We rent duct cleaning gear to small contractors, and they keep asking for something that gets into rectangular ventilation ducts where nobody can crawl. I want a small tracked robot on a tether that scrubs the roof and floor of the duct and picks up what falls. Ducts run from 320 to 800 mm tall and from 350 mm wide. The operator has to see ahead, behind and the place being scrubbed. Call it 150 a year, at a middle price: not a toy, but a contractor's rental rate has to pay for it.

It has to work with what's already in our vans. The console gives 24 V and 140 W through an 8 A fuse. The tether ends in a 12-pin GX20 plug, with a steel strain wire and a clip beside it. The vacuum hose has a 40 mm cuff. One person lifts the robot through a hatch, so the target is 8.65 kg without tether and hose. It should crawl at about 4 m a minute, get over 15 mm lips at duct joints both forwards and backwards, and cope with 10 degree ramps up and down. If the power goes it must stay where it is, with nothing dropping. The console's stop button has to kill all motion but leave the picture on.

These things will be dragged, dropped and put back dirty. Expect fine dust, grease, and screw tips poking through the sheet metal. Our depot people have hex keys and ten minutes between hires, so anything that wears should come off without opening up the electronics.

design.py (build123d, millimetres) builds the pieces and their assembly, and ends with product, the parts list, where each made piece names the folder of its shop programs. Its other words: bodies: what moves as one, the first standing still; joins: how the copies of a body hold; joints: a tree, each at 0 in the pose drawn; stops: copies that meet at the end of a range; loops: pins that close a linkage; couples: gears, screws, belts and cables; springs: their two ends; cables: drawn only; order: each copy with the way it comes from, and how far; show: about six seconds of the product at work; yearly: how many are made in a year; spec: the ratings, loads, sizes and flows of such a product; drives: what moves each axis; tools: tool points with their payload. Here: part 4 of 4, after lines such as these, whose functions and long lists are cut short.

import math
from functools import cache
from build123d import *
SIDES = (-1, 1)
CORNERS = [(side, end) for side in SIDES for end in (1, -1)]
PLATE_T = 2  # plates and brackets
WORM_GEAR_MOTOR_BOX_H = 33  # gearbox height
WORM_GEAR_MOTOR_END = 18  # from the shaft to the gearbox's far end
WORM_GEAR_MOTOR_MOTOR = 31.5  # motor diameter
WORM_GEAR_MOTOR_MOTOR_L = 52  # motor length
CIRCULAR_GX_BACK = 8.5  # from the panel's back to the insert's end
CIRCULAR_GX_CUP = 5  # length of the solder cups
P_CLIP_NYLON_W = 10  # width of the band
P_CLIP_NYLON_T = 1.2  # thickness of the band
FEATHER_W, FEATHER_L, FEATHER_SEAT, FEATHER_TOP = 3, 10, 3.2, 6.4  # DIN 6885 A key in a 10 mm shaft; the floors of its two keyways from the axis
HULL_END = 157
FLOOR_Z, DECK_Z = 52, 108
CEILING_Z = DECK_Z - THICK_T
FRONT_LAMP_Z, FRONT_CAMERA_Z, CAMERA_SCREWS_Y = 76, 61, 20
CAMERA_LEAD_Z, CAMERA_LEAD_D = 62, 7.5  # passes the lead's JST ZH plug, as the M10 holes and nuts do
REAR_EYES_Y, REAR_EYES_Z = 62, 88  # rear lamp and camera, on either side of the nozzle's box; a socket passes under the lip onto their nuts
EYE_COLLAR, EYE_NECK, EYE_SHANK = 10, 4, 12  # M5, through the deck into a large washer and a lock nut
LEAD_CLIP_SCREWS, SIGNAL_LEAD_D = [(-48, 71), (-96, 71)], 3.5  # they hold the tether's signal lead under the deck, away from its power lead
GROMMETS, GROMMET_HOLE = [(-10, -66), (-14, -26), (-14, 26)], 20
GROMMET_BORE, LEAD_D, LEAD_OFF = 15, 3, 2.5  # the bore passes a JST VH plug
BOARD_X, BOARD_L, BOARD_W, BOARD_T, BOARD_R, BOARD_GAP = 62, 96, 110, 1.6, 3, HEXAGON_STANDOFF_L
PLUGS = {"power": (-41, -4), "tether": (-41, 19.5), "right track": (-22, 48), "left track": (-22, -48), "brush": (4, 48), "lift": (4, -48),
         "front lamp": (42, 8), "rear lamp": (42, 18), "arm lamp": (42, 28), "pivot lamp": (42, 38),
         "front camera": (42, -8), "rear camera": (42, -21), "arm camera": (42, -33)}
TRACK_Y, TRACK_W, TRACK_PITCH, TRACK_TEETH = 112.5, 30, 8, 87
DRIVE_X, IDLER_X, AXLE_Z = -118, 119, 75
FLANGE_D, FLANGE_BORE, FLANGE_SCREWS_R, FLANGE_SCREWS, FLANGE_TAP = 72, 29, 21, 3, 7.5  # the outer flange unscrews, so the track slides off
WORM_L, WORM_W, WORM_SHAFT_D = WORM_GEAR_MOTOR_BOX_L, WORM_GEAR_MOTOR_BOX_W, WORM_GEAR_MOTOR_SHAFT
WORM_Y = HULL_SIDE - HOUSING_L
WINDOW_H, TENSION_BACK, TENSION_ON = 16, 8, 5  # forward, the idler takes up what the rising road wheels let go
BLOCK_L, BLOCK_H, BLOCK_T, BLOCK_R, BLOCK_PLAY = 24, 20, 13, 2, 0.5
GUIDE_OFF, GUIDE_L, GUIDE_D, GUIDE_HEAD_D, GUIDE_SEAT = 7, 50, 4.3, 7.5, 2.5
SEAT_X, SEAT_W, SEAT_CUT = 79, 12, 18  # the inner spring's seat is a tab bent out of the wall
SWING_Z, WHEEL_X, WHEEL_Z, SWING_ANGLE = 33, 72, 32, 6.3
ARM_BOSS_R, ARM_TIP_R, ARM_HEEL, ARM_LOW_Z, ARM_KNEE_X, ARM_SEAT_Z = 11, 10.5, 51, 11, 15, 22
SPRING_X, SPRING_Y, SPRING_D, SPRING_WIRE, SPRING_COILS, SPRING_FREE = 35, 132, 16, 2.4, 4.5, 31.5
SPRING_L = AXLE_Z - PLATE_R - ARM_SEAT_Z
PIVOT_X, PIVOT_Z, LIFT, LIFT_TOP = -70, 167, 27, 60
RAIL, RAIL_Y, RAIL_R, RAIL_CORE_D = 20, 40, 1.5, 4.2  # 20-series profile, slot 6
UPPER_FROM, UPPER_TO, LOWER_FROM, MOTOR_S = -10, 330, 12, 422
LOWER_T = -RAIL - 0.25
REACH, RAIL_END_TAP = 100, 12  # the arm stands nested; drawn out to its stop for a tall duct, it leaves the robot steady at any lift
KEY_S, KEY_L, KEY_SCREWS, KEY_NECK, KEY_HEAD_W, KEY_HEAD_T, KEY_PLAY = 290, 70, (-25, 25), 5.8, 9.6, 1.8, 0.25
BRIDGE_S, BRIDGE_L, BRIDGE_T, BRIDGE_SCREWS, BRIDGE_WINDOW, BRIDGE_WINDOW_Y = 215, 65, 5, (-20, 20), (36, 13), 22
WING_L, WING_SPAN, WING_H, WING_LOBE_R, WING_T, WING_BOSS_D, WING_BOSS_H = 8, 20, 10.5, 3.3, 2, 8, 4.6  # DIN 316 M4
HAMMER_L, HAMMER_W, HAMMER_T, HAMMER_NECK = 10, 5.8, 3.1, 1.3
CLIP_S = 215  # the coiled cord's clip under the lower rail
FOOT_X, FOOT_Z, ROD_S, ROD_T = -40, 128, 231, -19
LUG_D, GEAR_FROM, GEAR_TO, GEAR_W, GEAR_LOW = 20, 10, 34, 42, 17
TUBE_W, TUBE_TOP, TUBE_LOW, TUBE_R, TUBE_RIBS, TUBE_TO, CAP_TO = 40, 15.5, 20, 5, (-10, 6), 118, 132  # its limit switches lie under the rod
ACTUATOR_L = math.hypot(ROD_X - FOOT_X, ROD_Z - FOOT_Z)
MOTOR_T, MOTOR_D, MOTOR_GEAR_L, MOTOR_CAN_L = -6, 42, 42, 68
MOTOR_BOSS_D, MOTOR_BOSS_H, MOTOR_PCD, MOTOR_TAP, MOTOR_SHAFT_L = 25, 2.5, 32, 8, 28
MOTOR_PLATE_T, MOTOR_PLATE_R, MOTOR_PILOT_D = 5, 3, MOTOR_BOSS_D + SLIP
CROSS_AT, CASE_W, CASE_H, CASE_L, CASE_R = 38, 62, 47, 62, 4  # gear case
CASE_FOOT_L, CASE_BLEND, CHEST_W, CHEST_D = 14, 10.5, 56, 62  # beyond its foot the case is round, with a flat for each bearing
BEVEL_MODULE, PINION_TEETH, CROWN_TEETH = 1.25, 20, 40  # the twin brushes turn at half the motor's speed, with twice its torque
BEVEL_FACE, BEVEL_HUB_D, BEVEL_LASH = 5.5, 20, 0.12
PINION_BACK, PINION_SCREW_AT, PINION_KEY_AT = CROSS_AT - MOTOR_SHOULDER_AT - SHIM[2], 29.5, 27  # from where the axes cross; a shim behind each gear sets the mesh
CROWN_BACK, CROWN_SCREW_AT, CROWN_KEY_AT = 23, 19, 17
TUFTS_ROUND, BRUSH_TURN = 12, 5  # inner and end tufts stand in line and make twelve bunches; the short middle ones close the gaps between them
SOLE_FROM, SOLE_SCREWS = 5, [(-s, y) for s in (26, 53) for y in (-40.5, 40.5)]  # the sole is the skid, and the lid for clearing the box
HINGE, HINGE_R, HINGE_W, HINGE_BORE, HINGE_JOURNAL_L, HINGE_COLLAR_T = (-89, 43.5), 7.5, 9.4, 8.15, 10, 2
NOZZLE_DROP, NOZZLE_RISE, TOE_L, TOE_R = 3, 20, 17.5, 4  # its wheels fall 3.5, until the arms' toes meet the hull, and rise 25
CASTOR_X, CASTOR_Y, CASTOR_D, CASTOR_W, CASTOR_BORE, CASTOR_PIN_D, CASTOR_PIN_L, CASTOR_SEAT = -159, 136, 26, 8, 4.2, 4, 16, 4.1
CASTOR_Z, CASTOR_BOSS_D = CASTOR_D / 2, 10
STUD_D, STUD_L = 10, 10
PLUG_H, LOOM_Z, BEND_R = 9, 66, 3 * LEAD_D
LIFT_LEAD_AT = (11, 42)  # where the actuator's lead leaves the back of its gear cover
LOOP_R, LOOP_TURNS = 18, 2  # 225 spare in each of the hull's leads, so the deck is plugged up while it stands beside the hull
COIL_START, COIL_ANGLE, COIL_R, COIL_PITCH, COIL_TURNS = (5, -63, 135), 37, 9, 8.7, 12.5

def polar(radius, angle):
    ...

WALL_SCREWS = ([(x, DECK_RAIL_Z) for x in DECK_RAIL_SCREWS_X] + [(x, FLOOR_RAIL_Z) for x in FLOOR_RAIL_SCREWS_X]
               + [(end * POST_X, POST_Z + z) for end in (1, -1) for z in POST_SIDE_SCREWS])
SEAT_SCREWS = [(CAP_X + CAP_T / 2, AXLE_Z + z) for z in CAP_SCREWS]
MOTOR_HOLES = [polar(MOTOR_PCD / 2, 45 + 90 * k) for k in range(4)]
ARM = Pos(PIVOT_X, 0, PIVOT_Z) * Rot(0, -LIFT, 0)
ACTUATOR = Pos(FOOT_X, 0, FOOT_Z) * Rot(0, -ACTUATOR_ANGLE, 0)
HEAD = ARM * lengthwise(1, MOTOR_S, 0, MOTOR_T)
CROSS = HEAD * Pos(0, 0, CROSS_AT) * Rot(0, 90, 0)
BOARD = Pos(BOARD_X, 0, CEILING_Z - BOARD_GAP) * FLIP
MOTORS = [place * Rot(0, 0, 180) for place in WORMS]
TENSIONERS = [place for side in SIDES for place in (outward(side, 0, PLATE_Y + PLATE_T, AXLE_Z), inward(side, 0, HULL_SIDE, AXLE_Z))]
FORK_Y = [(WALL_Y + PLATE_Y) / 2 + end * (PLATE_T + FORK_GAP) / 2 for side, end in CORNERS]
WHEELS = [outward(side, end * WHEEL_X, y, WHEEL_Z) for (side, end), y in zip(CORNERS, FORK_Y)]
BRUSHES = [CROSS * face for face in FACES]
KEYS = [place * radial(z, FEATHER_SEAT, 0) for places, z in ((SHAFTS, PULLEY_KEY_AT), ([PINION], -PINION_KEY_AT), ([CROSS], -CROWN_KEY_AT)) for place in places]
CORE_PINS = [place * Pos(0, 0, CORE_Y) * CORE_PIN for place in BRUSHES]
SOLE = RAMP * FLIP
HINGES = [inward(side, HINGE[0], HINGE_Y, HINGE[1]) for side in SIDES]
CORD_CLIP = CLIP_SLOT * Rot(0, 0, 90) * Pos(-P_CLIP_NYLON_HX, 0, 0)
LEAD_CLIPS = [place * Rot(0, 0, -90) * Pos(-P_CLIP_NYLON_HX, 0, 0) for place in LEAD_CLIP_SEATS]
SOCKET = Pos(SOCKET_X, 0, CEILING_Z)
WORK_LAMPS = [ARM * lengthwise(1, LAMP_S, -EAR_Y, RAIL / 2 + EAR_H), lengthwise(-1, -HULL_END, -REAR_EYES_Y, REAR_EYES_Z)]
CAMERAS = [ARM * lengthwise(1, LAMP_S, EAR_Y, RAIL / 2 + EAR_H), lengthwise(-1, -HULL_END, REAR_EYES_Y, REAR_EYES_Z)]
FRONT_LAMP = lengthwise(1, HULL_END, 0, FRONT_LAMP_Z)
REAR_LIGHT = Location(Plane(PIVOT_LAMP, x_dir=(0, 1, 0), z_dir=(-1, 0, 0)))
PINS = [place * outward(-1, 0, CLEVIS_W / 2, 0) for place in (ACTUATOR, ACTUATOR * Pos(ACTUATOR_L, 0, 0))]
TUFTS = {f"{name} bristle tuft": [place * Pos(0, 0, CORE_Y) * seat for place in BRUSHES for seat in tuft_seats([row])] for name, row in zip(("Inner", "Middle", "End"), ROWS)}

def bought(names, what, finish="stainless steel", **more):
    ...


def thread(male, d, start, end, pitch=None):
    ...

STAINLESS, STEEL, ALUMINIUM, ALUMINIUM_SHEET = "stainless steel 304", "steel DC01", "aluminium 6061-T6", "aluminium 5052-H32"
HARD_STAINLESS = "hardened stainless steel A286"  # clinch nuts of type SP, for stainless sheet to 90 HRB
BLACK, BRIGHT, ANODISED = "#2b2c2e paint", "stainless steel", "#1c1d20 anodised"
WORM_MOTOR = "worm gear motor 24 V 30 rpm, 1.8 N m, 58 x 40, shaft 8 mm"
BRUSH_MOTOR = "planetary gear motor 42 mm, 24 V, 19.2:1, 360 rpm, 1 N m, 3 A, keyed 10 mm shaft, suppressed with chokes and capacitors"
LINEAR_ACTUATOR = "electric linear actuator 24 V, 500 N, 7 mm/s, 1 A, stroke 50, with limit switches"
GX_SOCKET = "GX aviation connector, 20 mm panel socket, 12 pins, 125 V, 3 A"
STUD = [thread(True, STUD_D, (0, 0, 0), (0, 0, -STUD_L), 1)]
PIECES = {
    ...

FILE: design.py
    **bought("Drive motor shaft", WORM_MOTOR, "steel", material="steel", grams=18.7),
    **bought("Brush gearbox", BRUSH_MOTOR, "steel", material="steel and zinc", grams=290,
             threads=[thread(False, 4, (x, y, 0), (x, y, -MOTOR_TAP)) for x, y in MOTOR_HOLES]),
    **bought("Brush motor", BRUSH_MOTOR, "zinc steel", material="zinc steel", grams=340),
    **bought("Brush motor shaft", BRUSH_MOTOR, "steel", material="steel C45", grams=25),
    **bought("Bevel pinion", "bevel gear module 1.25, 20 teeth, of a 2:1 pair, bore 10 with 3 mm keyway, hardened steel", "blackened steel", material="steel C45", grams=28,
             threads=[thread(False, 4, (FEATHER_TOP, 0, -PINION_SCREW_AT), (BEVEL_HUB_D / 2, 0, -PINION_SCREW_AT))]),
    **bought("Crown gear", "bevel gear module 1.25, 40 teeth, of a 2:1 pair, bore 10 with 3 mm keyway, hardened steel", "blackened steel", material="steel C45", grams=59,
             threads=[thread(False, 4, (FEATHER_TOP, 0, -CROWN_SCREW_AT), (BEVEL_HUB_D / 2, 0, -CROWN_SCREW_AT))]),
    **bought("Actuator housing", LINEAR_ACTUATOR, "#585c60 paint", material="aluminium and zinc", grams=330),
    **bought("Actuator motor", LINEAR_ACTUATOR, "zinc steel", material="steel", grams=220),
    **bought("Actuator cap", LINEAR_ACTUATOR, "#3c3f42 plastic", material="PA6", grams=7),
    **bought("Actuator rod", LINEAR_ACTUATOR, "#55585b anodised", material="aluminium", grams=80),
    **bought("Front lamp", "flush LED lamp 18 mm, 12 V 1.5 W, M10 stud", BLACK, material="aluminium", grams=8, threads=STUD),
    **bought("Front lamp lens", "flush LED lamp 18 mm, 12 V 1.5 W, M10 stud", "clear", material="PC", grams=0.3),
    **bought("Work lamp", "LED lamp 23 mm, 12 V 1.5 W, M10 stud", ANODISED, material="aluminium", grams=14, threads=STUD),
    **bought("Work lamp lens", "LED lamp 23 mm, 12 V 1.5 W, M10 stud", "clear", material="PC", grams=0.4),
    **bought("Pivot lamp", "LED lamp 24 mm on a foot, 12 V 1.5 W", ANODISED, material="aluminium", grams=16),
    **bought("Pivot lamp stand", "LED lamp 24 mm on a foot, 12 V 1.5 W", material=STAINLESS, grams=7),
    **bought("Pivot lamp lens", "LED lamp 24 mm on a foot, 12 V 1.5 W", "clear", material="PC", grams=0.4),
    **bought("Camera", "bullet video camera 20 mm, 12 V 1 W, M10 stud", "black plastic", material="ABS", grams=14, threads=STUD),
    **bought("Camera lens", "bullet video camera 20 mm, 12 V 1 W, M10 stud", "clear", material="glass", grams=0.2),
    **bought("Front camera", "flat video camera 54 x 13, 12 V 1 W", "#141517 plastic", material="ABS", grams=12,
             threads=[thread(False, 3, (side * CAMERA_SCREWS_Y, 0, 0), (side * CAMERA_SCREWS_Y, 0, 5.2)) for side in SIDES]),
    **bought("Front camera lens", "flat video camera 54 x 13, 12 V 1 W", "clear", material="glass", grams=0.2),
    **bought("Tether socket", GX_SOCKET, "nickel", material="zinc alloy, nickel plated", grams=15, threads=[thread(True, 20, (0, 0, 0), (0, 0, 13), 1)]),
    **bought("Tether socket insert", GX_SOCKET, "black plastic", material="phenolic", grams=2.4),
    **bought("Tether socket pins", GX_SOCKET, "brass", material="brass, silver plated", grams=1.8),
    **bought("Tether socket nut", GX_SOCKET, "nickel", material="brass, nickel plated", grams=2.4, threads=[thread(False, 20, (0, 0, 2), (0, 0, 4), 1)]),
    **bought("Tether eye", "eye bolt M5 x 12, ring 17 x 10, stainless A2", material=STAINLESS, grams=6.5, threads=[thread(True, 5, (0, 0, -EYE_SHANK), (0, 0, 0))]),
    **bought("Eye washer", "large washer M5, 5.3 x 15 x 1, ISO 7093, stainless A2", material=STAINLESS, grams=1.2),
    **bought("Grommet", "rubber grommet for a 20 mm hole, 20 x 15, 3 mm panel", "black rubber", material="rubber", grams=1.6, flexible=True),
    **bought("Twin lead seal", "slit cable sealing insert 15.8 x 7 for two 3 mm cables", "black rubber", material="TPE", grams=1.3, flexible=True),
    **bought("Single lead seal", "slit cable sealing insert 15.8 x 7 for one 3 mm cable", "black rubber", material="TPE", grams=1.4, flexible=True),
    **bought("Vent patch", "self-adhesive polyester vent mesh 8 mm", "black plastic", material="PET", grams=0.02, flexible=True),
    **bought("Slot cover", "cover strip for profile 20, slot 6, 130 long, black", "black plastic", material="PP", grams=0.9, flexible=True),
    **bought("Cord clip", "nylon P-clip 3 mm, 10 wide, M4, black", "black plastic", material="PA6", grams=0.5, flexible=True),
    **bought("Lead clip", "nylon P-clip 3.5 mm, 10 wide, M4, black", "black plastic", material="PA6", grams=0.5, flexible=True),
    **bought("Shaft seal", "rotary shaft seal 10 x 19 x 7, type A, nbr", "black rubber", material="rubber", grams=3),
    **bought("Fixed bearing outer ring, Fixed bearing inner ring", "BEARING 6000", "steel"),
    **bought("Free bearing outer ring, Free bearing inner ring", "BEARING 6900", "steel"),
    **bought("Idler bearing outer ring, Wheel bearing outer ring", "flanged ball bearing F608-2RS, 8 x 22 x 7", BRIGHT, material="bearing steel 100Cr6", grams=10),
    **bought("Idler bearing inner ring, Wheel bearing inner ring", "flanged ball bearing F608-2RS, 8 x 22 x 7", BRIGHT, material="bearing steel 100Cr6", grams=3),
    **bought("Head bearing outer ring", "flanged ball bearing F6900-2RS, 10 x 22 x 6", "steel", material="bearing steel 100Cr6", grams=8),
    **bought("Head bearing inner ring", "flanged ball bearing F6900-2RS, 10 x 22 x 6", "steel", material="bearing steel 100Cr6", grams=3),
    **bought("Parallel key", "parallel key DIN6885 A 3 x 3 x 10, steel C45", "steel", material="steel C45", grams=0.66),
    **bought("Gear shim", "shim ring DIN 988 10 x 16 x 0.5", "steel", material="spring steel", grams=0.48),
    **bought("Core pin", "slotted spring pin ISO 8752 4 x 50, heavy duty", "blackened steel", material="spring steel", grams=3),
    **bought("Shaft circlip, Pulley circlip", "shaft circlip DIN 471 10 x 1, groove 9.6 x 1.1", "blackened steel", material="spring steel", grams=0.4),
    **bought("Bore circlip", "bore circlip DIN 472 26 x 1.2, groove 27.2 x 1.3", "blackened steel", material="spring steel", grams=1.6),
    **bought("Stud lock washer", "toothed lock washer DIN 6797 J 10.5 x 18 x 0.9", "zinc steel", material="spring steel", grams=0.8),
    **bought("Wing screw", "wing screw M4 x 8, DIN 316, zinc steel", "zinc steel", material="mild steel", grams=3.3, threads=[thread(True, 4, (0, 0, -WING_L), (0, 0, 0))]),
    **bought("Nozzle washer, Pivot washer", "thick washer M5, 5.3 x 15 x 2, DIN 7349", "zinc steel", material="mild steel", grams=2.4),
    **bought("Hammer nut", "hammer nut for profile 20, slot 6, M5, steel", "zinc steel", material="mild steel", grams=1, threads=[thread(False, 5, (0, 0, HAMMER_NECK), (0, 0, -HAMMER_T))]),
    **bought("Clip nut, Clamp nut", "hammer nut for profile 20, slot 6, M4, steel", "zinc steel", material="mild steel", grams=1.2, threads=[thread(False, 4, (0, 0, HAMMER_NECK), (0, 0, -HAMMER_T))]),
    **bought("Board spacer", "hexagon standoff M3 x 10, female-female, 5.5 across flats, brass", "brass", material="brass", grams=1.8, threads=[thread(False, 3, (0, 0, 0), (0, 0, BOARD_GAP))]),
    **bought("Clevis pin", "grooved clevis pin 6 x 32, zinc-plated", "zinc steel", material="free-cutting steel", grams=7),
    **bought("Pin clip", "DIN6799 5"), **bought("Case dowel", "ISO2338 3x10"), **bought("Nozzle pin", "ISO2338 4x16"),
    **bought("Floor screw, End screw, Wall screw, Deck screw, Fork screw, Foot screw", "ISO7380 M4x10"),
    **bought("Standoff screw, Plate screw", "ISO7380 M6x12"), **bought("Board screw, Camera screw, Seat screw", "ISO7380 M3x6"),
    **bought("Grip screw", "ISO7380 M3x5"), **bought("Sole screw, Nut block screw", "ISO10642 M3x8"),
    **bought("Clip screw", "ISO7380 M4x8"), **bought("Lamp screw", "ISO7380 M4x6"), **bought("Clevis screw", "ISO7380 M4x16"), **bought("Drive screw", "ISO7380 M4x40"),
    **bought("Flange screw, Spacer screw", "ISO7380 M3x8"), **bought("Cover screw", "ISO7380 M3x20"), **bought("Axle screw, Bridge screw with thread lock", "ISO7380 M5x10"),
    **bought("Bracket screw, Rail screw with thread lock", "ISO7380 M5x8"), **bought("Swing bolt", "ISO7380 M8x55"),
    **bought("Nozzle screw", "ISO7380 M5x20"), **bought("Lead clip screw", "ISO7380 M4x12"),
    **bought("Pivot screw", "ISO7380 M5x40", "blackened steel"), **bought("Pivot nut", "ISO7040 M5", "blackened steel"),
    **bought("Guide screw", "ISO4762 M4x50"), **bought("Brush cross screw", "ISO4762 M4x16"), **bought("Key screw", "ISO4762 M3x16"),
    **bought("Rail stop screw", "ISO4762 M3x8"), **bought("Rail end screw", "ISO4762 M5x16"), **bought("Motor screw, Case screw", "ISO4762 M4x12"),
    **bought("Socket set screw, Gear set screw", "ISO4026 M4x4"),
    **bought("Eye nut", "ISO7040 M5"), **bought("Guide nut", "ISO4035 M4"), **bought("Clevis nut, Lead clip nut", "ISO10511 M4"), **bought("Stud nut", "ISO4035 M10x1"),
    **bought("Plate washer", "ISO7089 M6"), **bought("Lamp bracket washer, Axle washer, Rail end washer", "ISO7089 M5"), **bought("Clip washer, Wing washer", "ISO7089 M4"),
    **bought("Bracket clinch nut", "CLINCH M5", "zinc steel"), **bought("Foot clinch nut, Lamp clinch nut", "CLINCH M4", "zinc steel"),
    **bought("Cover clinch nut", "CLINCH M3", material=HARD_STAINLESS), **bought("Nozzle clinch nut", "CLINCH M5", material=HARD_STAINLESS),
    **bought("Nozzle insert", "INSERT M3x6", "brass"),
}


def of(name, *numbers):
    return [f"{name}-{number}" for number in numbers]


def nth(n, count, *names):
    """The copies of the n-th set, where each set has so many of each piece."""
    return [copy for name in names for copy in of(name, *range((n - 1) * count + 1, n * count + 1))]


def spot(place, x=0, y=0, z=0):
    return [round(value, 3) for value in (place * Pos(x, y, z)).position]


def heading(place, x=0, y=0, z=1):
    return [round(value, 5) for value in (place * Pos(x, y, z)).position - place.position]


def times(way, length):
    return [value * length for value in way]


def put(names, way, travel):
    return {"put": [names] if isinstance(names, str) else names, "from": way, "travel": travel}


def from_inside(names, way, travel):
    """Comes down into the open hull, and then against the way named."""
    return {"put": [names] if isinstance(names, str) else names, "path": [times(way, travel), [0, 0, 80]]}


def group(name, first, *steps):
    return {"group": name, "steps": [{"put": [first] if isinstance(first, str) else first}, *steps]}


def actuator_length(lift):
    x, z = polar(math.hypot(ROD_S, ROD_T), lift + math.degrees(math.atan2(ROD_T, ROD_S)))
    return math.hypot(PIVOT_X + x - FOOT_X, PIVOT_Z + z - FOOT_Z)


ABOVE, BELOW, FRONT, BACK, LEFT, RIGHT = [0, 0, 1], [0, 0, -1], [1, 0, 0], [-1, 0, 0], [0, 1, 0], [0, -1, 0]
ARM_TIP, ARM_ROOT, ARM_TOP, ARM_UNDER = heading(ARM, 1, 0, 0), heading(ARM, -1, 0, 0), heading(ARM), heading(ARM, z=-1)
HANDS = [(1, -1, "right"), (2, 1, "left")]
FORKS = [(k + 1, side, end, f"{'left' if side > 0 else 'right'} {'front' if end > 0 else 'rear'}") for k, (side, end) in enumerate(CORNERS)]
STROKE = [round(actuator_length(lift) - ACTUATOR_L, 2) for lift in (0, LIFT_TOP)]

BODIES = {
    "hull": ["Hull tub-1"],
    "arm": [*nth(1, 2, "Upper rail", "Rail shoe", "Pivot bush", "Clevis screw", "Clevis nut", "Lamp bracket washer", "Clamp plate", "Wing screw", "Wing washer", "Rail key",
                 "Clamp nut", "Stud lock washer", "Stud nut", "Slot cover"),
            *nth(1, 1, "Bridge", "Rod clevis", "Lamp bracket", "Work lamp", "Work lamp lens", "Camera", "Camera lens"),
            *nth(1, 10, "Hammer nut"), *nth(1, 6, "Rail screw with thread lock"), *nth(1, 4, "Bridge screw with thread lock", "Key screw"), "Clevis pin-2", "Pin clip-2"],
    "arm extension": [*nth(1, 2, "Lower rail", "Rail end washer", "Rail end screw", "Case dowel", "Head bearing outer ring"), *nth(1, 4, "Rail stop screw", "Motor screw", "Case screw"),
                      *nth(1, 1, "Motor plate", "Brush gearbox", "Brush motor", "Gear case", "Cord clip", "Clip nut", "Clip washer", "Clip screw")],
    "actuator": nth(1, 1, "Actuator housing", "Actuator motor", "Actuator cap"),
    "actuator rod": ["Actuator rod-1"],
    "brush motor shaft": [*nth(1, 1, "Brush motor shaft", "Gear shim", "Bevel pinion", "Gear set screw"), "Parallel key-3"],
    "brushes": ["Cross shaft-1", "Parallel key-4", "Crown gear-1", *nth(2, 1, "Gear shim", "Gear set screw"), *nth(2, 2, "Shaft circlip"),
                *nth(1, 2, "Head bearing inner ring", "Brush insert", "Brush cross screw", "Brush core", "Core pin"), *nth(1, 2 * TUFTS_ROUND, *TUFTS)],
    "nozzle": [*nth(1, 1, "Suction nozzle", "Nozzle sole", "Nozzle skirt"), *nth(1, 2, "Nozzle pin"), *nth(1, len(SOLE_SCREWS), "Nozzle insert", "Sole screw")]}
JOINTS = [
    {"name": "lift", "type": "hinge", "on": "hull", "moves": "arm", "at": spot(ARM), "axis": RIGHT, "range": [-LIFT, LIFT_TOP - LIFT]},
    {"name": "actuator swing", "type": "hinge", "on": "hull", "moves": "actuator", "at": spot(ACTUATOR), "axis": RIGHT},
    {"name": "actuator stroke", "type": "slide", "on": "actuator", "moves": "actuator rod", "at": spot(ACTUATOR, CAP_TO), "axis": heading(ACTUATOR, 1, 0, 0), "range": STROKE},
    {"name": "reach", "type": "slide", "on": "arm", "moves": "arm extension", "at": spot(ARM, KEY_S, 0, LOWER_T), "axis": ARM_TIP, "range": [0, REACH],
     "holds_by": ["Clamp nut-1", "Lower rail-1"]},
    {"name": "brush drive", "type": "hinge", "on": "arm extension", "moves": "brush motor shaft", "at": spot(HEAD), "axis": ARM_TIP},
    {"name": "brush", "type": "hinge", "on": "arm extension", "moves": "brushes", "at": spot(CROSS, z=CHEST_W / 2), "axis": LEFT},
    {"name": "nozzle float", "type": "hinge", "on": "hull", "moves": "nozzle", "at": spot(HINGES[0], z=HINGE_JOURNAL_L / 2), "axis": LEFT, "range": [-NOZZLE_DROP, NOZZLE_RISE],
     "holds_by": "load", "lifted": True}]  # the nozzle falls below the tracks only where the floor drops away, or the robot is carried
STOPS = [{"joint": "reach", "at": REACH, "between": ["Rail stop screw-1", "Rail key-1"]}, {"joint": "reach", "at": 0, "between": ["Rail stop screw-2", "Rail key-1"]},
         {"joint": "nozzle float", "at": -NOZZLE_DROP, "between": ["Suction nozzle-1", "Hull tub-1"]},
         {"joint": "nozzle float", "at": NOZZLE_RISE, "between": ["Suction nozzle-1", "Right side wall-1"]}]
COUPLES = [{"follows": "brush", "drive": "brush drive", "ratio": -PINION_TEETH / CROWN_TEETH, "between": ["Crown gear-1", "Bevel pinion-1"]}]
DRIVES = [{"joint": "actuator stroke", "by": ["Actuator housing-1", "Actuator rod-1"], "rated": 500, "peak": 750, "speed": 7, "brake": True},
          {"joint": "brush drive", "by": ["Brush gearbox-1", "Brush motor shaft-1"], "rated": 1, "peak": 1.5, "speed": 2160}]
SPRINGS = []
# Set screws and all screws of tracks, suspension, nozzle and head that have no lock nut go in with medium thread lock, which is left out
# The hull's butt seams and the tensioner covers are bedded in sealant, which is left out
JOINS = [["Tether socket insert-1", "Tether socket-1", "press"], *[[copy, "Deck-1", "snap"] for copy in nth(1, len(GROMMETS), "Grommet")],
         *[[copy, "Hull tub-1", "glue"] for copy in nth(1, 2, "Deck gasket")],
         *[[copy, "Deck-1", "press"] for copy in nth(1, 4, "Bracket clinch nut") + nth(1, 2, "Foot clinch nut")],
         *[[copy, "Suction nozzle-1", "press"] for copy in nth(1, 4, "Nozzle insert")], *[[copy, "Suction nozzle-1", "glue"] for copy in (*nth(1, 2, "Nozzle pin"), "Nozzle skirt-1")],
         ["Lamp clinch nut-1", "Pivot bracket-1", "press"], ["Vent patch-1", "Hull tub-1", "glue"],
         ["Twin lead seal-1", "Grommet-1", "press"], ["Single lead seal-1", "Grommet-2", "press"], ["Twin lead seal-2", "Grommet-3", "press"],
         *[[copy, "Gear case-1", "press"] for copy in nth(1, 2, "Case dowel", "Head bearing outer ring")],
         *[[copy, "Cross shaft-1", "glue"] for copy in nth(1, 2, "Head bearing inner ring")],  # retaining compound
         ["Parallel key-3", "Brush motor shaft-1", "press"], ["Parallel key-4", "Cross shaft-1", "press"],
         *[[copy, "Cross shaft-1", "snap"] for copy in nth(2, 2, "Shaft circlip")]]

for n, side, hand in HANDS:
    axle = side * TRACK_Y
    BODIES[f"{hand} drive pulley"] = [*nth(n, 1, "Drive motor shaft", "Drive shaft", "Socket set screw", "Fixed bearing inner ring", "Free bearing inner ring", "Shaft circlip",
                                           "Parallel key", "Drive pulley", "Pulley flange"), *nth(n, 2, "Pulley circlip"), *nth(n, FLANGE_SCREWS, "Flange screw")]
    BODIES[f"{hand} tensioner"] = [f"Idler axle-{n}", *nth(n, 2, "Tension block", "Idler bearing inner ring")]
    BODIES[f"{hand} idler"] = [f"Idler pulley-{n}", f"Pulley flange-{n + 2}", *nth(n + 2, FLANGE_SCREWS, "Flange screw"), *nth(n, 2, "Idler bearing outer ring")]
    BODIES[f"{hand} nozzle wheel"] = [f"Nozzle wheel-{n}"]
    JOINTS += [
        {"name": f"{hand} track", "type": "hinge", "on": "hull", "moves": f"{hand} drive pulley", "at": [DRIVE_X, axle, AXLE_Z], "axis": LEFT},
        {"name": f"{hand} tensioner", "type": "slide", "on": "hull", "moves": f"{hand} tensioner", "at": [IDLER_X, axle, AXLE_Z], "axis": FRONT, "range": [-TENSION_BACK, TENSION_ON]},
        {"name": f"{hand} idler", "type": "hinge", "on": f"{hand} tensioner", "moves": f"{hand} idler", "at": [IDLER_X, axle, AXLE_Z], "axis": LEFT},
        {"name": f"{hand} nozzle wheel", "type": "hinge", "on": "nozzle", "moves": f"{hand} nozzle wheel", "at": [CASTOR_X, side * CASTOR_Y, CASTOR_Z], "axis": LEFT}]
    STOPS += [{"joint": f"{hand} tensioner", "at": -TENSION_BACK, "between": [f"Tension block-{2 * n - 1}", f"Side plate-{n}"]},
              {"joint": f"{hand} tensioner", "at": TENSION_ON, "between": [f"Idler axle-{n}", f"Guide screw-{2 * n - 1}"]}]
    COUPLES.append({"follows": f"{hand} idler", "drive": f"{hand} track", "between": [f"Idler pulley-{n}", f"Drive pulley-{n}"], "belt": f"Track-{n}"})
    DRIVES.append({"joint": f"{hand} track", "by": [f"Drive gearbox-{n}", f"Drive motor shaft-{n}"], "rated": 1.8, "peak": 3.6, "speed": 180, "brake": True})
    SPRINGS += [{"copy": f"Tension spring-{k}", "from": ["hull", spot(TENSIONERS[k - 1], SEAT_X + PLATE_T, 0, GUIDE_OFF)],
                 "to": [f"{hand} tensioner", spot(TENSIONERS[k - 1], IDLER_X - BLOCK_L / 2, 0, GUIDE_OFF)]} for k in (2 * n - 1, 2 * n)]
    JOINS += [*[[copy, f"Drive housing-{n}", "press"] for copy in nth(n, 1, "Free bearing outer ring", "Shaft seal")],
              *[[copy, f"Drive shaft-{n}", "press"] for copy in nth(n, 1, "Fixed bearing inner ring", "Free bearing inner ring", "Parallel key")],
              *[[copy, f"Drive shaft-{n}", "snap"] for copy in (f"Shaft circlip-{n}", *nth(n, 2, "Pulley circlip"))], [f"Bore circlip-{n}", f"Drive housing-{n}", "snap"],
              *[[copy, f"Idler pulley-{n}", "press"] for copy in nth(n, 2, "Idler bearing outer ring")],
              *[[copy, f"{hand.title()} side wall-1", "press"] for copy in (f"Nozzle clinch nut-{n}", *nth(n, 2, "Cover clinch nut"))], [f"Slot cover-{n}", f"Upper rail-{n}", "snap"],
              [f"Pivot bush-{n}", f"Upper rail-{n}", "press"], [f"Pivot bush-{n}", f"Rail shoe-{n}", "press"],
              [f"Core pin-{n}", f"Brush insert-{n}", "press"],
              *[[copy, f"Brush core-{n}", "press"] for copy in (f"Core pin-{n}", *nth(n, TUFTS_ROUND, *TUFTS))]]

for k, side, end, corner in FORKS:
    n = 1 if side < 0 else 2
    BODIES[f"{corner} fork"] = [*nth(k, 1, "Outer swing arm", "Inner swing arm", "Wheel axle", "Fork spacer"),
                                *nth(k, 2, "Axle washer", "Axle screw", "Fork screw", "Wheel spacer", "Wheel bearing inner ring")]
    BODIES[f"{corner} wheel"] = [*nth(k, 1, "Wheel hub", "Wheel tyre"), *nth(k, 2, "Wheel bearing outer ring")]
    JOINTS += [{"name": f"{corner} swing", "type": "hinge", "on": "hull", "moves": f"{corner} fork", "at": [0, side * FORK_Y[k - 1], SWING_Z], "axis": [0, -end, 0], "range": [0, SWING_ANGLE]},
               {"name": f"{corner} wheel", "type": "hinge", "on": f"{corner} fork", "moves": f"{corner} wheel", "at": spot(WHEELS[k - 1]), "axis": LEFT}]
    STOPS += [{"joint": f"{corner} swing", "at": angle, "between": [f"Inner swing arm-{k}", f"Swing stop pin-{n}"]} for angle in (0, SWING_ANGLE)]
    COUPLES.append({"follows": f"{corner} wheel", "drive": f"{corner.split()[0]} track", "between": [f"Wheel tyre-{k}", f"Drive pulley-{n}"], "belt": f"Track-{n}"})
    SPRINGS.append({"copy": f"Suspension spring-{k}", "from": [f"{corner} fork", [end * SPRING_X, side * SPRING_Y, ARM_SEAT_Z]],
                    "to": ["hull", [end * SPRING_X, side * SPRING_Y, ARM_SEAT_Z + SPRING_L]]})
    JOINS += [[copy, f"Wheel hub-{k}", "press"] for copy in (f"Wheel tyre-{k}", *nth(k, 2, "Wheel bearing outer ring"))]


# Order of assembly

def bearing(name, number):
    return [f"{name} outer ring-{number}", f"{name} inner ring-{number}"]


def hull_steps():
    return [
        {"put": ["Hull tub-1"]}, from_inside("Vent patch-1", BACK, 20), put(nth(1, 2, "Floor rail") + nth(1, 4, "Corner post"), ABOVE, 70), put(nth(1, 8, "Floor screw"), BELOW, 15),
        put(nth(1, 4, "End screw"), FRONT, 15), put(nth(2, 4, "End screw"), BACK, 15),
        put(nth(1, 1, "Front lamp", "Front lamp lens"), FRONT, 20), from_inside("Stud lock washer-5", BACK, 20), from_inside("Stud nut-5", BACK, 20),
        put(nth(1, 1, "Front camera", "Front camera lens"), FRONT, 20), from_inside(nth(1, 2, "Camera screw"), BACK, 20),
        put(nth(2, 1, "Work lamp", "Work lamp lens"), BACK, 20), put(nth(2, 1, "Camera", "Camera lens"), BACK, 20),
        from_inside(nth(2, 2, "Stud lock washer"), FRONT, 20), from_inside(nth(2, 2, "Stud nut"), FRONT, 20)]


def nozzle_steps():
    under = heading(SOLE)
    return [
        group("nozzle", "Suction nozzle-1", put(nth(1, 4, "Nozzle insert"), under, 15), put("Nozzle sole-1", under, 15), put(nth(1, 4, "Sole screw"), under, 15),
              put(nth(1, 2, "Nozzle wheel"), BELOW, 30), put("Nozzle pin-1", RIGHT, 20), put("Nozzle pin-2", LEFT, 20), put("Nozzle skirt-1", BELOW, 25),
              put("Nozzle hinge sleeve-1", RIGHT, 15), put("Nozzle hinge sleeve-2", LEFT, 15)),
        put("@nozzle", BACK, 100),
        *[{"put": [f"{name}-{n}"], "path": [[0, -25 * side, 0], times(BELOW, 55)]} for name in ("Nozzle washer", "Nozzle screw") for n, side, hand in HANDS]]


def tensioner_steps(k, way):
    return [put(f"Tension spring-{k}", way, 20), put(f"Guide screw-{k}", FRONT, 60)]


def wall_steps(n, side, hand):
    out, inner = [0, side, 0], [0, -side, 0]
    return [
        group(f"{hand} wall", f"{hand.title()} side wall-1", put([*nth(n, 2, "Cover clinch nut"), f"Nozzle clinch nut-{n}"], out, 10),
              put(f"Swing nut block-{n}", inner, 10), put(nth(n, 2, "Nut block screw"), out, 10),
              *([put("Grip strip-1", out, 10), put(nth(1, 2, "Grip screw"), out, 10)] if side < 0 else []),
              put(f"Tension block-{2 * n}", inner, 15), put(f"Idler axle-{n}", out, 20), *tensioner_steps(2 * n, inner),
              {"put": [f"Guide nut-{n}"], "path": [times(BACK, 3.6), times(inner, 20)]},
              put(f"Tensioner cover-{n}", inner, 20), put(nth(n, 2, "Cover screw"), inner, 25)),
        put(f"@{hand} wall", out, 20), put(f"Deck rail-{n}", ABOVE, 50), put(nth(n, len(WALL_SCREWS), "Wall screw"), out, 15),
        put(nth(n, 4, "Standoff"), out, 15), from_inside(nth(n, 4, "Standoff screw"), inner, 25)]


def drive_steps(n, side, hand):
    out, inner = [0, side, 0], [0, -side, 0]
    return [
        group(f"{hand} shaft", f"Drive shaft-{n}", put(bearing("Fixed bearing", n), out, 60), put(f"Shaft circlip-{n}", out, 50)),
        group(f"{hand} housing", f"Drive housing-{n}", put(bearing("Free bearing", n), inner, 55), put(f"@{hand} shaft", inner, 80), put(f"Bore circlip-{n}", inner, 25),
              put(f"Shaft seal-{n}", out, 30)),
        from_inside(f"@{hand} housing", inner, 52)]


def motor_steps(n, side, hand):
    return [from_inside(nth(n, 1, "Drive gearbox", "Drive motor", "Drive motor tags", "Drive motor shaft"), [0, -side, 0], 17), put(nth(n, 4, "Drive screw"), [0, side, 0], 45),
            put(f"Socket set screw-{n}", ABOVE, 80)]


def fork_steps(k, side, end, corner):
    out, inner = [0, side, 0], [0, -side, 0]
    return [
        group(f"{corner} wheel", f"Wheel hub-{k}", put(f"Wheel tyre-{k}", out, 30), put(bearing("Wheel bearing", 2 * k - 1), inner, 10), put(f"Wheel axle-{k}", out, 40),
              put(bearing("Wheel bearing", 2 * k), out, 20), put(f"Wheel spacer-{2 * k - 1}", inner, 10), put(f"Wheel spacer-{2 * k}", out, 10)),
        group(f"{corner} fork", f"Inner swing arm-{k}", put(f"Fork spacer-{k}", out, 10), put(f"@{corner} wheel", out, 10),
              put(f"Axle washer-{2 * k - 1}", inner, 10), put(of("Axle screw", 2 * k - 1) + of("Fork screw", 2 * k - 1), inner, 15), put(f"Outer swing arm-{k}", out, 10),
              put(f"Axle washer-{2 * k}", out, 10), put(of("Axle screw", 2 * k) + of("Fork screw", 2 * k), out, 15))]


def track_steps(n, side, hand):
    """The track slides onto the open pulleys while it is slack; flanges and road wheels follow, with the idler pinned back."""
    out, inner = [0, side, 0], [0, -side, 0]
    return [
        put(f"Pulley circlip-{2 * n - 1}", out, 25), put(f"Parallel key-{n}", ABOVE, 10), put(f"Drive pulley-{n}", out, 45), put(f"Pulley circlip-{2 * n}", out, 10),
        group(f"{hand} idler", f"Idler pulley-{n}", put(bearing("Idler bearing", 2 * n - 1), inner, 15), put(bearing("Idler bearing", 2 * n), out, 15)),
        put(f"@{hand} idler", out, 55), put(f"Track-{n}", out, 55), put(of("Pulley flange", n, n + 2), out, 20),
        put(nth(n, FLANGE_SCREWS, "Flange screw") + nth(n + 2, FLANGE_SCREWS, "Flange screw"), out, 12),
        *fork_steps(*FORKS[2 * n - 2]), *fork_steps(*FORKS[2 * n - 1]),
        group(f"{hand} plate", f"Side plate-{n}", put(f"Spring seat-{n}", out, 10), put(nth(n, len(SEAT_SCREWS), "Seat screw"), inner, 20)),
        group(f"{hand} bogie", f"@{hand} rear fork", put(f"@{hand} front fork", FRONT, 40), put(f"Pivot sleeve-{n}", out, 45), put(nth(n, 2, "Suspension spring"), ABOVE, 15),
              put(f"@{hand} plate", ABOVE, 60), put(f"Swing bolt-{n}", out, 60), put(f"Swing stop pin-{n}", inner, 45)),
        put(f"@{hand} bogie", out, 70), put(nth(n, 4, "Plate washer"), out, 10), put(nth(n, 4, "Plate screw"), out, 15),
        put(f"Tension block-{2 * n - 1}", out, 20), *tensioner_steps(2 * n - 1, out)]


def deck_steps():
    """Arm and head are built on the loose deck, and their plugs pass the grommets before the slit seals go in."""
    return [
        group("deck", "Deck-1", put(nth(1, 4, "Bracket clinch nut") + nth(1, 2, "Foot clinch nut"), BELOW, 10), put(nth(1, 3, "Grommet"), ABOVE, 10),
              put(nth(1, 1, "Tether socket", "Tether socket insert", "Tether socket pins"), BELOW, 20), put(nth(1, 1, "Tether socket nut", "Tether eye"), ABOVE, 20),
              put("Eye washer-1", BELOW, 15), put("Eye nut-1", BELOW, 15),
              put(nth(1, 2, "Lead clip screw"), ABOVE, 15), put(nth(1, 2, "Lead clip"), BELOW, 15), put(nth(1, 2, "Lead clip nut"), BELOW, 15),
              put(nth(1, 4, "Board spacer"), BELOW, 10), put(nth(1, 4, "Spacer screw"), ABOVE, 10), put("Control board-1", BELOW, 10), put(nth(1, 4, "Board screw"), BELOW, 20),
              group("bracket", "Pivot bracket-1", put("Lamp clinch nut-1", LEFT, 10)),
              put("@bracket", ABOVE, 30), put([*nth(1, 4, "Bracket screw"), "Actuator foot-1"], ABOVE, 80), put(nth(1, 2, "Foot screw"), ABOVE, 80),
              *arm_steps(), *head_steps(), put([*nth(1, 2, "Twin lead seal"), "Single lead seal-1"], BELOW, 15)),
        put(nth(1, 2, "Deck gasket"), ABOVE, 50), put("@deck", ABOVE, 70), put(nth(1, 12, "Deck screw"), ABOVE, 15)]


def rail_steps(n, side, hand):
    out, ends = [0, side, 0], UPPER_TO - BRIDGE_S + BRIDGE_L
    return [
        group(f"{hand} rail", f"Lower rail-{n}", put(f"Rail key-{n}", ARM_TIP, MOTOR_S - KEY_S + KEY_L), put(nth(n, 2, "Rail stop screw"), ARM_TOP, 20),
              put(f"Upper rail-{n}", ARM_TOP, 20),
              *[put(f"Hammer nut-{k}", ARM_TIP, ends) for k in (2 * n - 1, 2 * n, 4 + n, 5 + 2 * n, 6 + 2 * n)], put(f"Clamp nut-{n}", ARM_TIP, ends),
              put(nth(n, 2, "Key screw"), ARM_TOP, 30), put(f"Rail shoe-{n}", ARM_TOP, 25), put(f"Pivot bush-{n}", out, 30),
              put(f"Clamp plate-{n}", out, 10), put([*nth(n + 1, 2, "Rail screw with thread lock"), f"Wing washer-{n}"], out, 15), put(f"Wing screw-{n}", out, 15),
              put(f"Slot cover-{n}", [0, -side, 0], 10))]


def arm_steps():
    return [
        *rail_steps(*HANDS[0]), *rail_steps(*HANDS[1]),
        group("lamp bar", "Lamp bracket-1", put(nth(1, 1, "Work lamp", "Work lamp lens"), ARM_TIP, 20), put(nth(1, 1, "Camera", "Camera lens"), ARM_TIP, 20),
              put(nth(1, 2, "Stud lock washer"), ARM_ROOT, 40), put(nth(1, 2, "Stud nut"), ARM_ROOT, 40)),
        group("arm", "@right rail", put("@left rail", LEFT, 20), put("@lamp bar", ARM_TOP, 20), put(nth(1, 2, "Lamp bracket washer"), ARM_TOP, 40),
              put(nth(1, 2, "Rail screw with thread lock"), ARM_TOP, 40), put("Clip nut-1", ARM_TIP, MOTOR_S - CLIP_S + HAMMER_L),
              put("Cord clip-1", ARM_UNDER, 10), put("Clip washer-1", ARM_UNDER, 10), put("Clip screw-1", ARM_UNDER, 15),
              put("Arm hinge sleeve-1", RIGHT, 30), put("Arm hinge sleeve-2", LEFT, 30)),
        put("@arm", ARM_TOP, 120), put(nth(1, 2, "Pivot washer"), ABOVE, 30), from_inside("Pivot screw-1", LEFT, 43), from_inside("Pivot screw-2", RIGHT, 43),
        put("Pivot nut-1", RIGHT, 10), put("Pivot nut-2", LEFT, 10),
        put(nth(1, 1, "Pivot lamp", "Pivot lamp stand", "Pivot lamp lens"), RIGHT, 20), put("Lamp screw-1", RIGHT, 40),
        group("lift", "Bridge-1", put("Rod clevis-1", ARM_UNDER, 10), put(nth(1, 2, "Clevis screw"), ARM_TOP, 15), put(nth(1, 2, "Clevis nut"), ARM_UNDER, 50),
              put(nth(1, 1, "Actuator housing", "Actuator motor", "Actuator cap", "Actuator rod"), ARM_UNDER, 20),
              put("Clevis pin-2", RIGHT, 30), put("Pin clip-2", heading(PINS[1], 0, 1, 0), 12)),
        put("@lift", ARM_TOP, 100), put(nth(1, 4, "Bridge screw with thread lock"), ARM_TOP, 15),
        put("Clevis pin-1", RIGHT, 100), put("Pin clip-1", heading(PINS[0], 0, 1, 0), 12)]


def head_steps():
    return [
        group("brush motor", "Motor plate-1", put(nth(1, 1, "Brush gearbox", "Brush motor", "Brush motor shaft"), ARM_ROOT, 35), put(nth(1, 4, "Motor screw"), ARM_TIP, 35),
              put("Gear shim-1", ARM_TIP, 30), put("Parallel key-3", heading(KEYS[2]), 10),
              put("Bevel pinion-1", ARM_TIP, 30), put("Gear set screw-1", heading(KEYS[2]), 50)),
        group("cross shaft", "Cross shaft-1", put("Parallel key-4", heading(KEYS[3]), 10)),
        group("gear case", "Gear case-1", put(nth(1, 2, "Case dowel"), ARM_ROOT, 15), put(bearing("Head bearing", 2), heading(BRUSHES[1]), 10),
              put("Crown gear-1", ARM_ROOT, 70), put("@cross shaft", heading(BRUSHES[0]), 90), put("Gear shim-2", heading(BRUSHES[0]), 35),
              put(bearing("Head bearing", 1), heading(BRUSHES[0]), 35), put("Gear set screw-2", ARM_ROOT, 45),
              put("Shaft circlip-3", heading(BRUSHES[0]), 65), put("Shaft circlip-4", heading(BRUSHES[1]), 65)),
        group("head", "@brush motor", put("@gear case", ARM_TIP, 45), put(nth(1, 4, "Case screw"), ARM_ROOT, 120)),
        put("@head", ARM_TIP, 130), put(nth(1, 2, "Rail end washer"), ARM_TIP, 20), put(nth(1, 2, "Rail end screw"), ARM_TIP, 20)]


def brush_steps(n):
    place = BRUSHES[n - 1]
    return [
        group(f"brush {n}", f"Brush core-{n}", put(f"Brush insert-{n}", heading(place, z=-1), 45), put(f"Core pin-{n}", heading(CORE_PINS[n - 1]), 55),
              *[put(copy, heading(seat), 15) for name, seats in TUFTS.items() for copy, seat in zip(nth(n, TUFTS_ROUND, name), seats[(n - 1) * TUFTS_ROUND:])]),
        put(f"@brush {n}", heading(place), 60), put(f"Brush cross screw-{n}", heading(place, 1, 0, 0), 20)]


# The leads are laid and plugged before the deck closes; slot covers and cord clip go on over them
ORDER = [*hull_steps(), *[step for steps in (wall_steps, drive_steps, motor_steps, track_steps) for hand in HANDS for step in steps(*hand)],
         *nozzle_steps(), *deck_steps(), *brush_steps(1), *brush_steps(2)]


# Cables

def cable(d, *points):
    """Through (body, point) or (body, point, direction); a point with no direction heads from its forerunner to its follower."""
    through = []
    for k, (body, point, *way) in enumerate(points):
        way = Vector(way[0]) if way else Vector(points[k + 1][1]) - Vector(points[k - 1][1])
        through.append([body, [round(value, 2) for value in point], [round(value, 3) for value in way.normalized()]])
    return {"d": d, "finish": "black rubber", "through": through}


def plug(name, aside=0):
    return "hull", spot(BOARD, PLUGS[name][0] + aside, PLUGS[name][1], BOARD_T + PLUG_H), BELOW


def loom(x, y, z, *way):
    return "hull", (x, y, z), *way


def grommet(k, aside):
    x, y = GROMMETS[k]
    return [loom(x + aside, y, z, ABOVE) for z in (CEILING_Z - 5, DECK_Z + 4)]


def service_loop(x, y, start, end, side, way):
    """Spare turns that lie on that side of a lead, which heads forward (way 1) or backward at x, y, and climb or sink from one height to another."""
    quarters = 4 * LOOP_TURNS
    places = [Pos(x, y + side * LOOP_R, start + (end - start) * k / quarters) * Rot(0, 0, 90 * k * side * way) * Pos(0, -side * LOOP_R) for k in range(quarters + 1)]
    return [("hull", spot(place), heading(place, way, 0, 0)) for place in places]


def rear_lead(name, side, stud):
    """From the board along the floor, up between the track motors, and out behind a gearbox."""
    lane, behind = WORM_Y - WORM_GEAR_MOTOR_BOX_H - 6, STUD_L + BEND_R - HULL_END
    return cable(LEAD_D, plug(name), *service_loop(72, side * 14, FLOOR_Z + 11, FLOOR_Z + 4, side, -1), *[loom(x, side * lane, FLOOR_Z + 4, BACK) for x in (20, -85)],
                 loom(-128, side * lane, 72, [-1, 0, 0.7]), loom(behind - 2, side * 29, 82, [0, side, 0.4]), loom(behind, side * (REAR_EYES_Y - BEND_R), REAR_EYES_Z, [0, side, 0]),
                 ("hull", spot(stud, z=-STUD_L), BACK))


def signal_lead():
    """Over the power lead to the left, along the ceiling through two clips, and round to the socket's pins."""
    clips = [("hull", spot(place, 0, end * (P_CLIP_NYLON_W / 2 + 1), P_CLIP_NYLON_T + SIGNAL_LEAD_D / 2), BACK) for place in LEAD_CLIPS for end in (1, -1)]
    return cable(SIGNAL_LEAD_D, plug("tether"), loom(14, -9, 72.5, [-1, 1.4, 0]), loom(3, 18, 82), loom(2, 38, 93, [-0.3, 1, 0.4]), *clips, loom(-116, 44, 100, RIGHT), loom(-112, 24, 99, [0.4, -1, 0]),
                 loom(-106, 11, 86, BELOW), loom(-118, 7, 73, [-3, -1, 0]), ("hull", spot(SOCKET, 0, 3, -CIRCULAR_GX_BACK - CIRCULAR_GX_CUP), ABOVE))


def lift_lead():
    """It runs back past the actuator's foot, and returns to the gear cover in a free loop that rolls with the whole lift."""
    return cable(LEAD_D, plug("lift"), loom(44, 40, LOOM_Z + 6, BACK), loom(0, 34, LOOM_Z + 10, BACK), *grommet(2, -LEAD_OFF), loom(-27, 27, 122.5, BACK),
                 ("actuator", spot(ACTUATOR, -19, 22, 18), heading(ACTUATOR, -0.1, -0.3, 1)), ("actuator", spot(ACTUATOR, GEAR_FROM, *LIFT_LEAD_AT), heading(ACTUATOR, 1, 0, 0)))


def on_arm(s, y, t, *way):
    return "arm", spot(ARM, s, y, t), *way


def arm_lead(name, side, stud):
    """From the board through the deck, round the pivot, and along the inner slot of an upper rail."""
    free, slot = side * (RAIL_Y - RAIL / 2 - 5), side * (RAIL_Y - RAIL / 2 + 3.5)
    return cable(LEAD_D, plug(name), loom(86, side * 31, LOOM_Z, BACK), loom(6, side * 24, LOOM_Z, BACK), *(grommet(1, 0) if side < 0 else grommet(2, LEAD_OFF)),
                 loom(-39, free, 135), on_arm(11, free, -14, heading(ARM, 0.2, 0, 1)), on_arm(42, free, 0, ARM_TIP), on_arm(75, slot, 0, ARM_TIP), on_arm(160, slot, 0, ARM_TIP),
                 on_arm(215, slot, 0, ARM_TIP), on_arm(243, free, 1), on_arm(260, free, 18), ("arm", spot(stud, z=-STUD_L), ARM_TIP))


def coiled_cord():
    """The turns lie beside the actuator."""
    axis = Location(Plane(COIL_START, x_dir=(0, 1, 0), z_dir=polar(1, COIL_ANGLE)[:1] + (0,) + polar(1, COIL_ANGLE)[1:]))
    quarters = [axis * Rot(0, 0, 90 * k - 90) * Pos(COIL_R, 0, k * COIL_PITCH / 4) for k in range(round(4 * COIL_TURNS) + 1)]
    return [("actuator", spot(place), heading(place, 0, math.tau * COIL_R, COIL_PITCH)) for place in quarters]


# Supply: the console sends 24 V, fused at 8 A, down the tether, on three pins a pole of the tether socket. RS-485, the stop loop and the video have a twisted pair each.
#   Stop loop: the console's two-pole stop button feeds a floating relay coil. A broken core, a short between the two, or one from either to ground drops the relay.
#   24 V motor rail, 5.2 A at rated load and 8.1 A with all four motors at their limits, behind a P-channel switch that the stop relay and the controller must both hold on.
#     A shunt in this rail shows the controller what all motors draw together, and it slows the brushes to hold that to 5.37 A.
#     The controller reads the relay's second contact and the rail's voltage, and shuts the bridges off if either is wrong or the link is lost. On this rail are:
#     right and left track motor (0.6 A, limit 1.2 A), lift actuator (1 A, limit 1.4 A), each on a DRV8871 bridge and its own lead;
#     brush motor (3 A, limit 4.3 A) on a DRV8874 bridge and the coiled cord (2 x 0.35 mm2).
#     The worms and the actuator's screw hold without power, and the actuator has its own limit switches; there are no brakes and no encoders.
#   12 V, 0.75 A, from a TPS5430 step-down converter: four lamps behind one low-side switch, and three cameras, each on its own lead and its own
#     resettable fuse (holds 0.25 A, trips at 0.5 A), so that a damaged lead costs only its lamp or camera.
#   5 V, 0.1 A, from a TSR 1-2450 step-down converter on the 24 V inlet: controller, RS-485 transceiver, the video selector and its THS4521 balanced line driver.
CABLES = [
    cable(5, plug("power"), loom(0, 4, LOOM_Z, BACK), loom(-108, -3, LOOM_Z, BACK), ("hull", spot(SOCKET, 0, -3, -CIRCULAR_GX_BACK - CIRCULAR_GX_CUP), ABOVE)),
    signal_lead(),
    *[cable(1.8, plug(f"{hand} track", 2 * pole), *service_loop(18, side * 41, LOOM_Z - 5 * pole, LOOM_Z + 4 - 5 * pole, side, -1),
            ("hull", spot(MOTORS[n - 1], WORM_GEAR_MOTOR_END - WORM_L - WORM_GEAR_MOTOR_MOTOR_L - 8, -side * pole * 0.33 * WORM_GEAR_MOTOR_MOTOR, -WORM_GEAR_MOTOR_BOX_H / 2), BACK))
      for n, side, hand in HANDS for pole in (-1, 1)],
    cable(LEAD_D, plug("front lamp"), *service_loop(126, -3, LOOM_Z + 1, FRONT_LAMP_Z - 1, -1, 1), ("hull", spot(FRONT_LAMP, z=-STUD_L), FRONT)),
    cable(LEAD_D, plug("front camera"), *service_loop(126, 3, LOOM_Z + 2, CAMERA_LEAD_Z - 1, 1, 1), loom(HULL_END - 8, 0, CAMERA_LEAD_Z, FRONT), loom(HULL_END, 0, CAMERA_LEAD_Z, FRONT)),
    rear_lead("rear lamp", -1, WORK_LAMPS[1]), rear_lead("rear camera", 1, CAMERAS[1]),
    arm_lead("arm lamp", -1, WORK_LAMPS[0]), arm_lead("arm camera", 1, CAMERAS[0]),
    cable(LEAD_D, plug("pivot lamp"), loom(84, -62, LOOM_Z - 5, BACK), loom(10, -68, LOOM_Z - 5, BACK), *grommet(0, -LEAD_OFF), loom(-26, -75, 146), ("hull", spot(REAR_LIGHT), BACK)),
    lift_lead(),
    cable(LEAD_D, plug("brush"), loom(46, -60, LOOM_Z, BACK), loom(12, -65, LOOM_Z + 4, BACK), *grommet(0, LEAD_OFF), *coiled_cord(),
          *[("arm extension", spot(CORD_CLIP, 0, end * (P_CLIP_NYLON_W / 2 + 1), P_CLIP_NYLON_T + LEAD_D / 2), ARM_TIP) for end in (1, -1)],
          ("arm extension", spot(HEAD, -10, -MOTOR_D / 2 - 15, -MOTOR_GEAR_L - MOTOR_CAN_L), ARM_TIP),
          ("arm extension", spot(HEAD, 0, -MOTOR_D / 2, 20 - MOTOR_GEAR_L - MOTOR_CAN_L), ARM_TOP))]

product = {
    "name": "Tracked duct cleaning robot",
    "yearly": 150,
    "pieces": PIECES,
    "bodies": BODIES,
    "joins": JOINS,
    "joints": JOINTS,
    "stops": STOPS,
    "loops": [{"between": ["actuator rod", "arm"], "at": spot(ACTUATOR, ACTUATOR_L), "axis": LEFT}],
    "couples": COUPLES,
    "springs": SPRINGS,
    "drives": DRIVES,
    "tools": [{"on": "Gear case-1", "at": spot(HEAD, 0, 0, MOTOR_PLATE_T + CASE_L), "payload_kg": 0}],  # the brushes are the only load
    "cables": CABLES,
    "order": ORDER,
    # At work the brushes turn top forward: they sweep the floor toward the nozzle, and their drag on a roof holds the tail down
    "show": [{"light": True, "seconds": 0.4},
             {"move": {"actuator stroke": -12, "brush drive": -540}, "seconds": 1},
             {"move": {"right track": 270, "left track": 270, "brush drive": -1260}, "seconds": 1.4, "steady": True},
             {"move": {"actuator stroke": STROKE[1], "brush drive": -1800}, "seconds": 1.4},
             {"move": {"reach": REACH}, "seconds": 0.8},
             {"move": {"right track": 0, "left track": 0, "brush drive": -2520}, "seconds": 1.4, "steady": True},
             {"move": {"reach": 0, "actuator stroke": 0}, "seconds": 1}],
    "spec": {"grams": 8650, "volts": 24, "watts": 140},
}
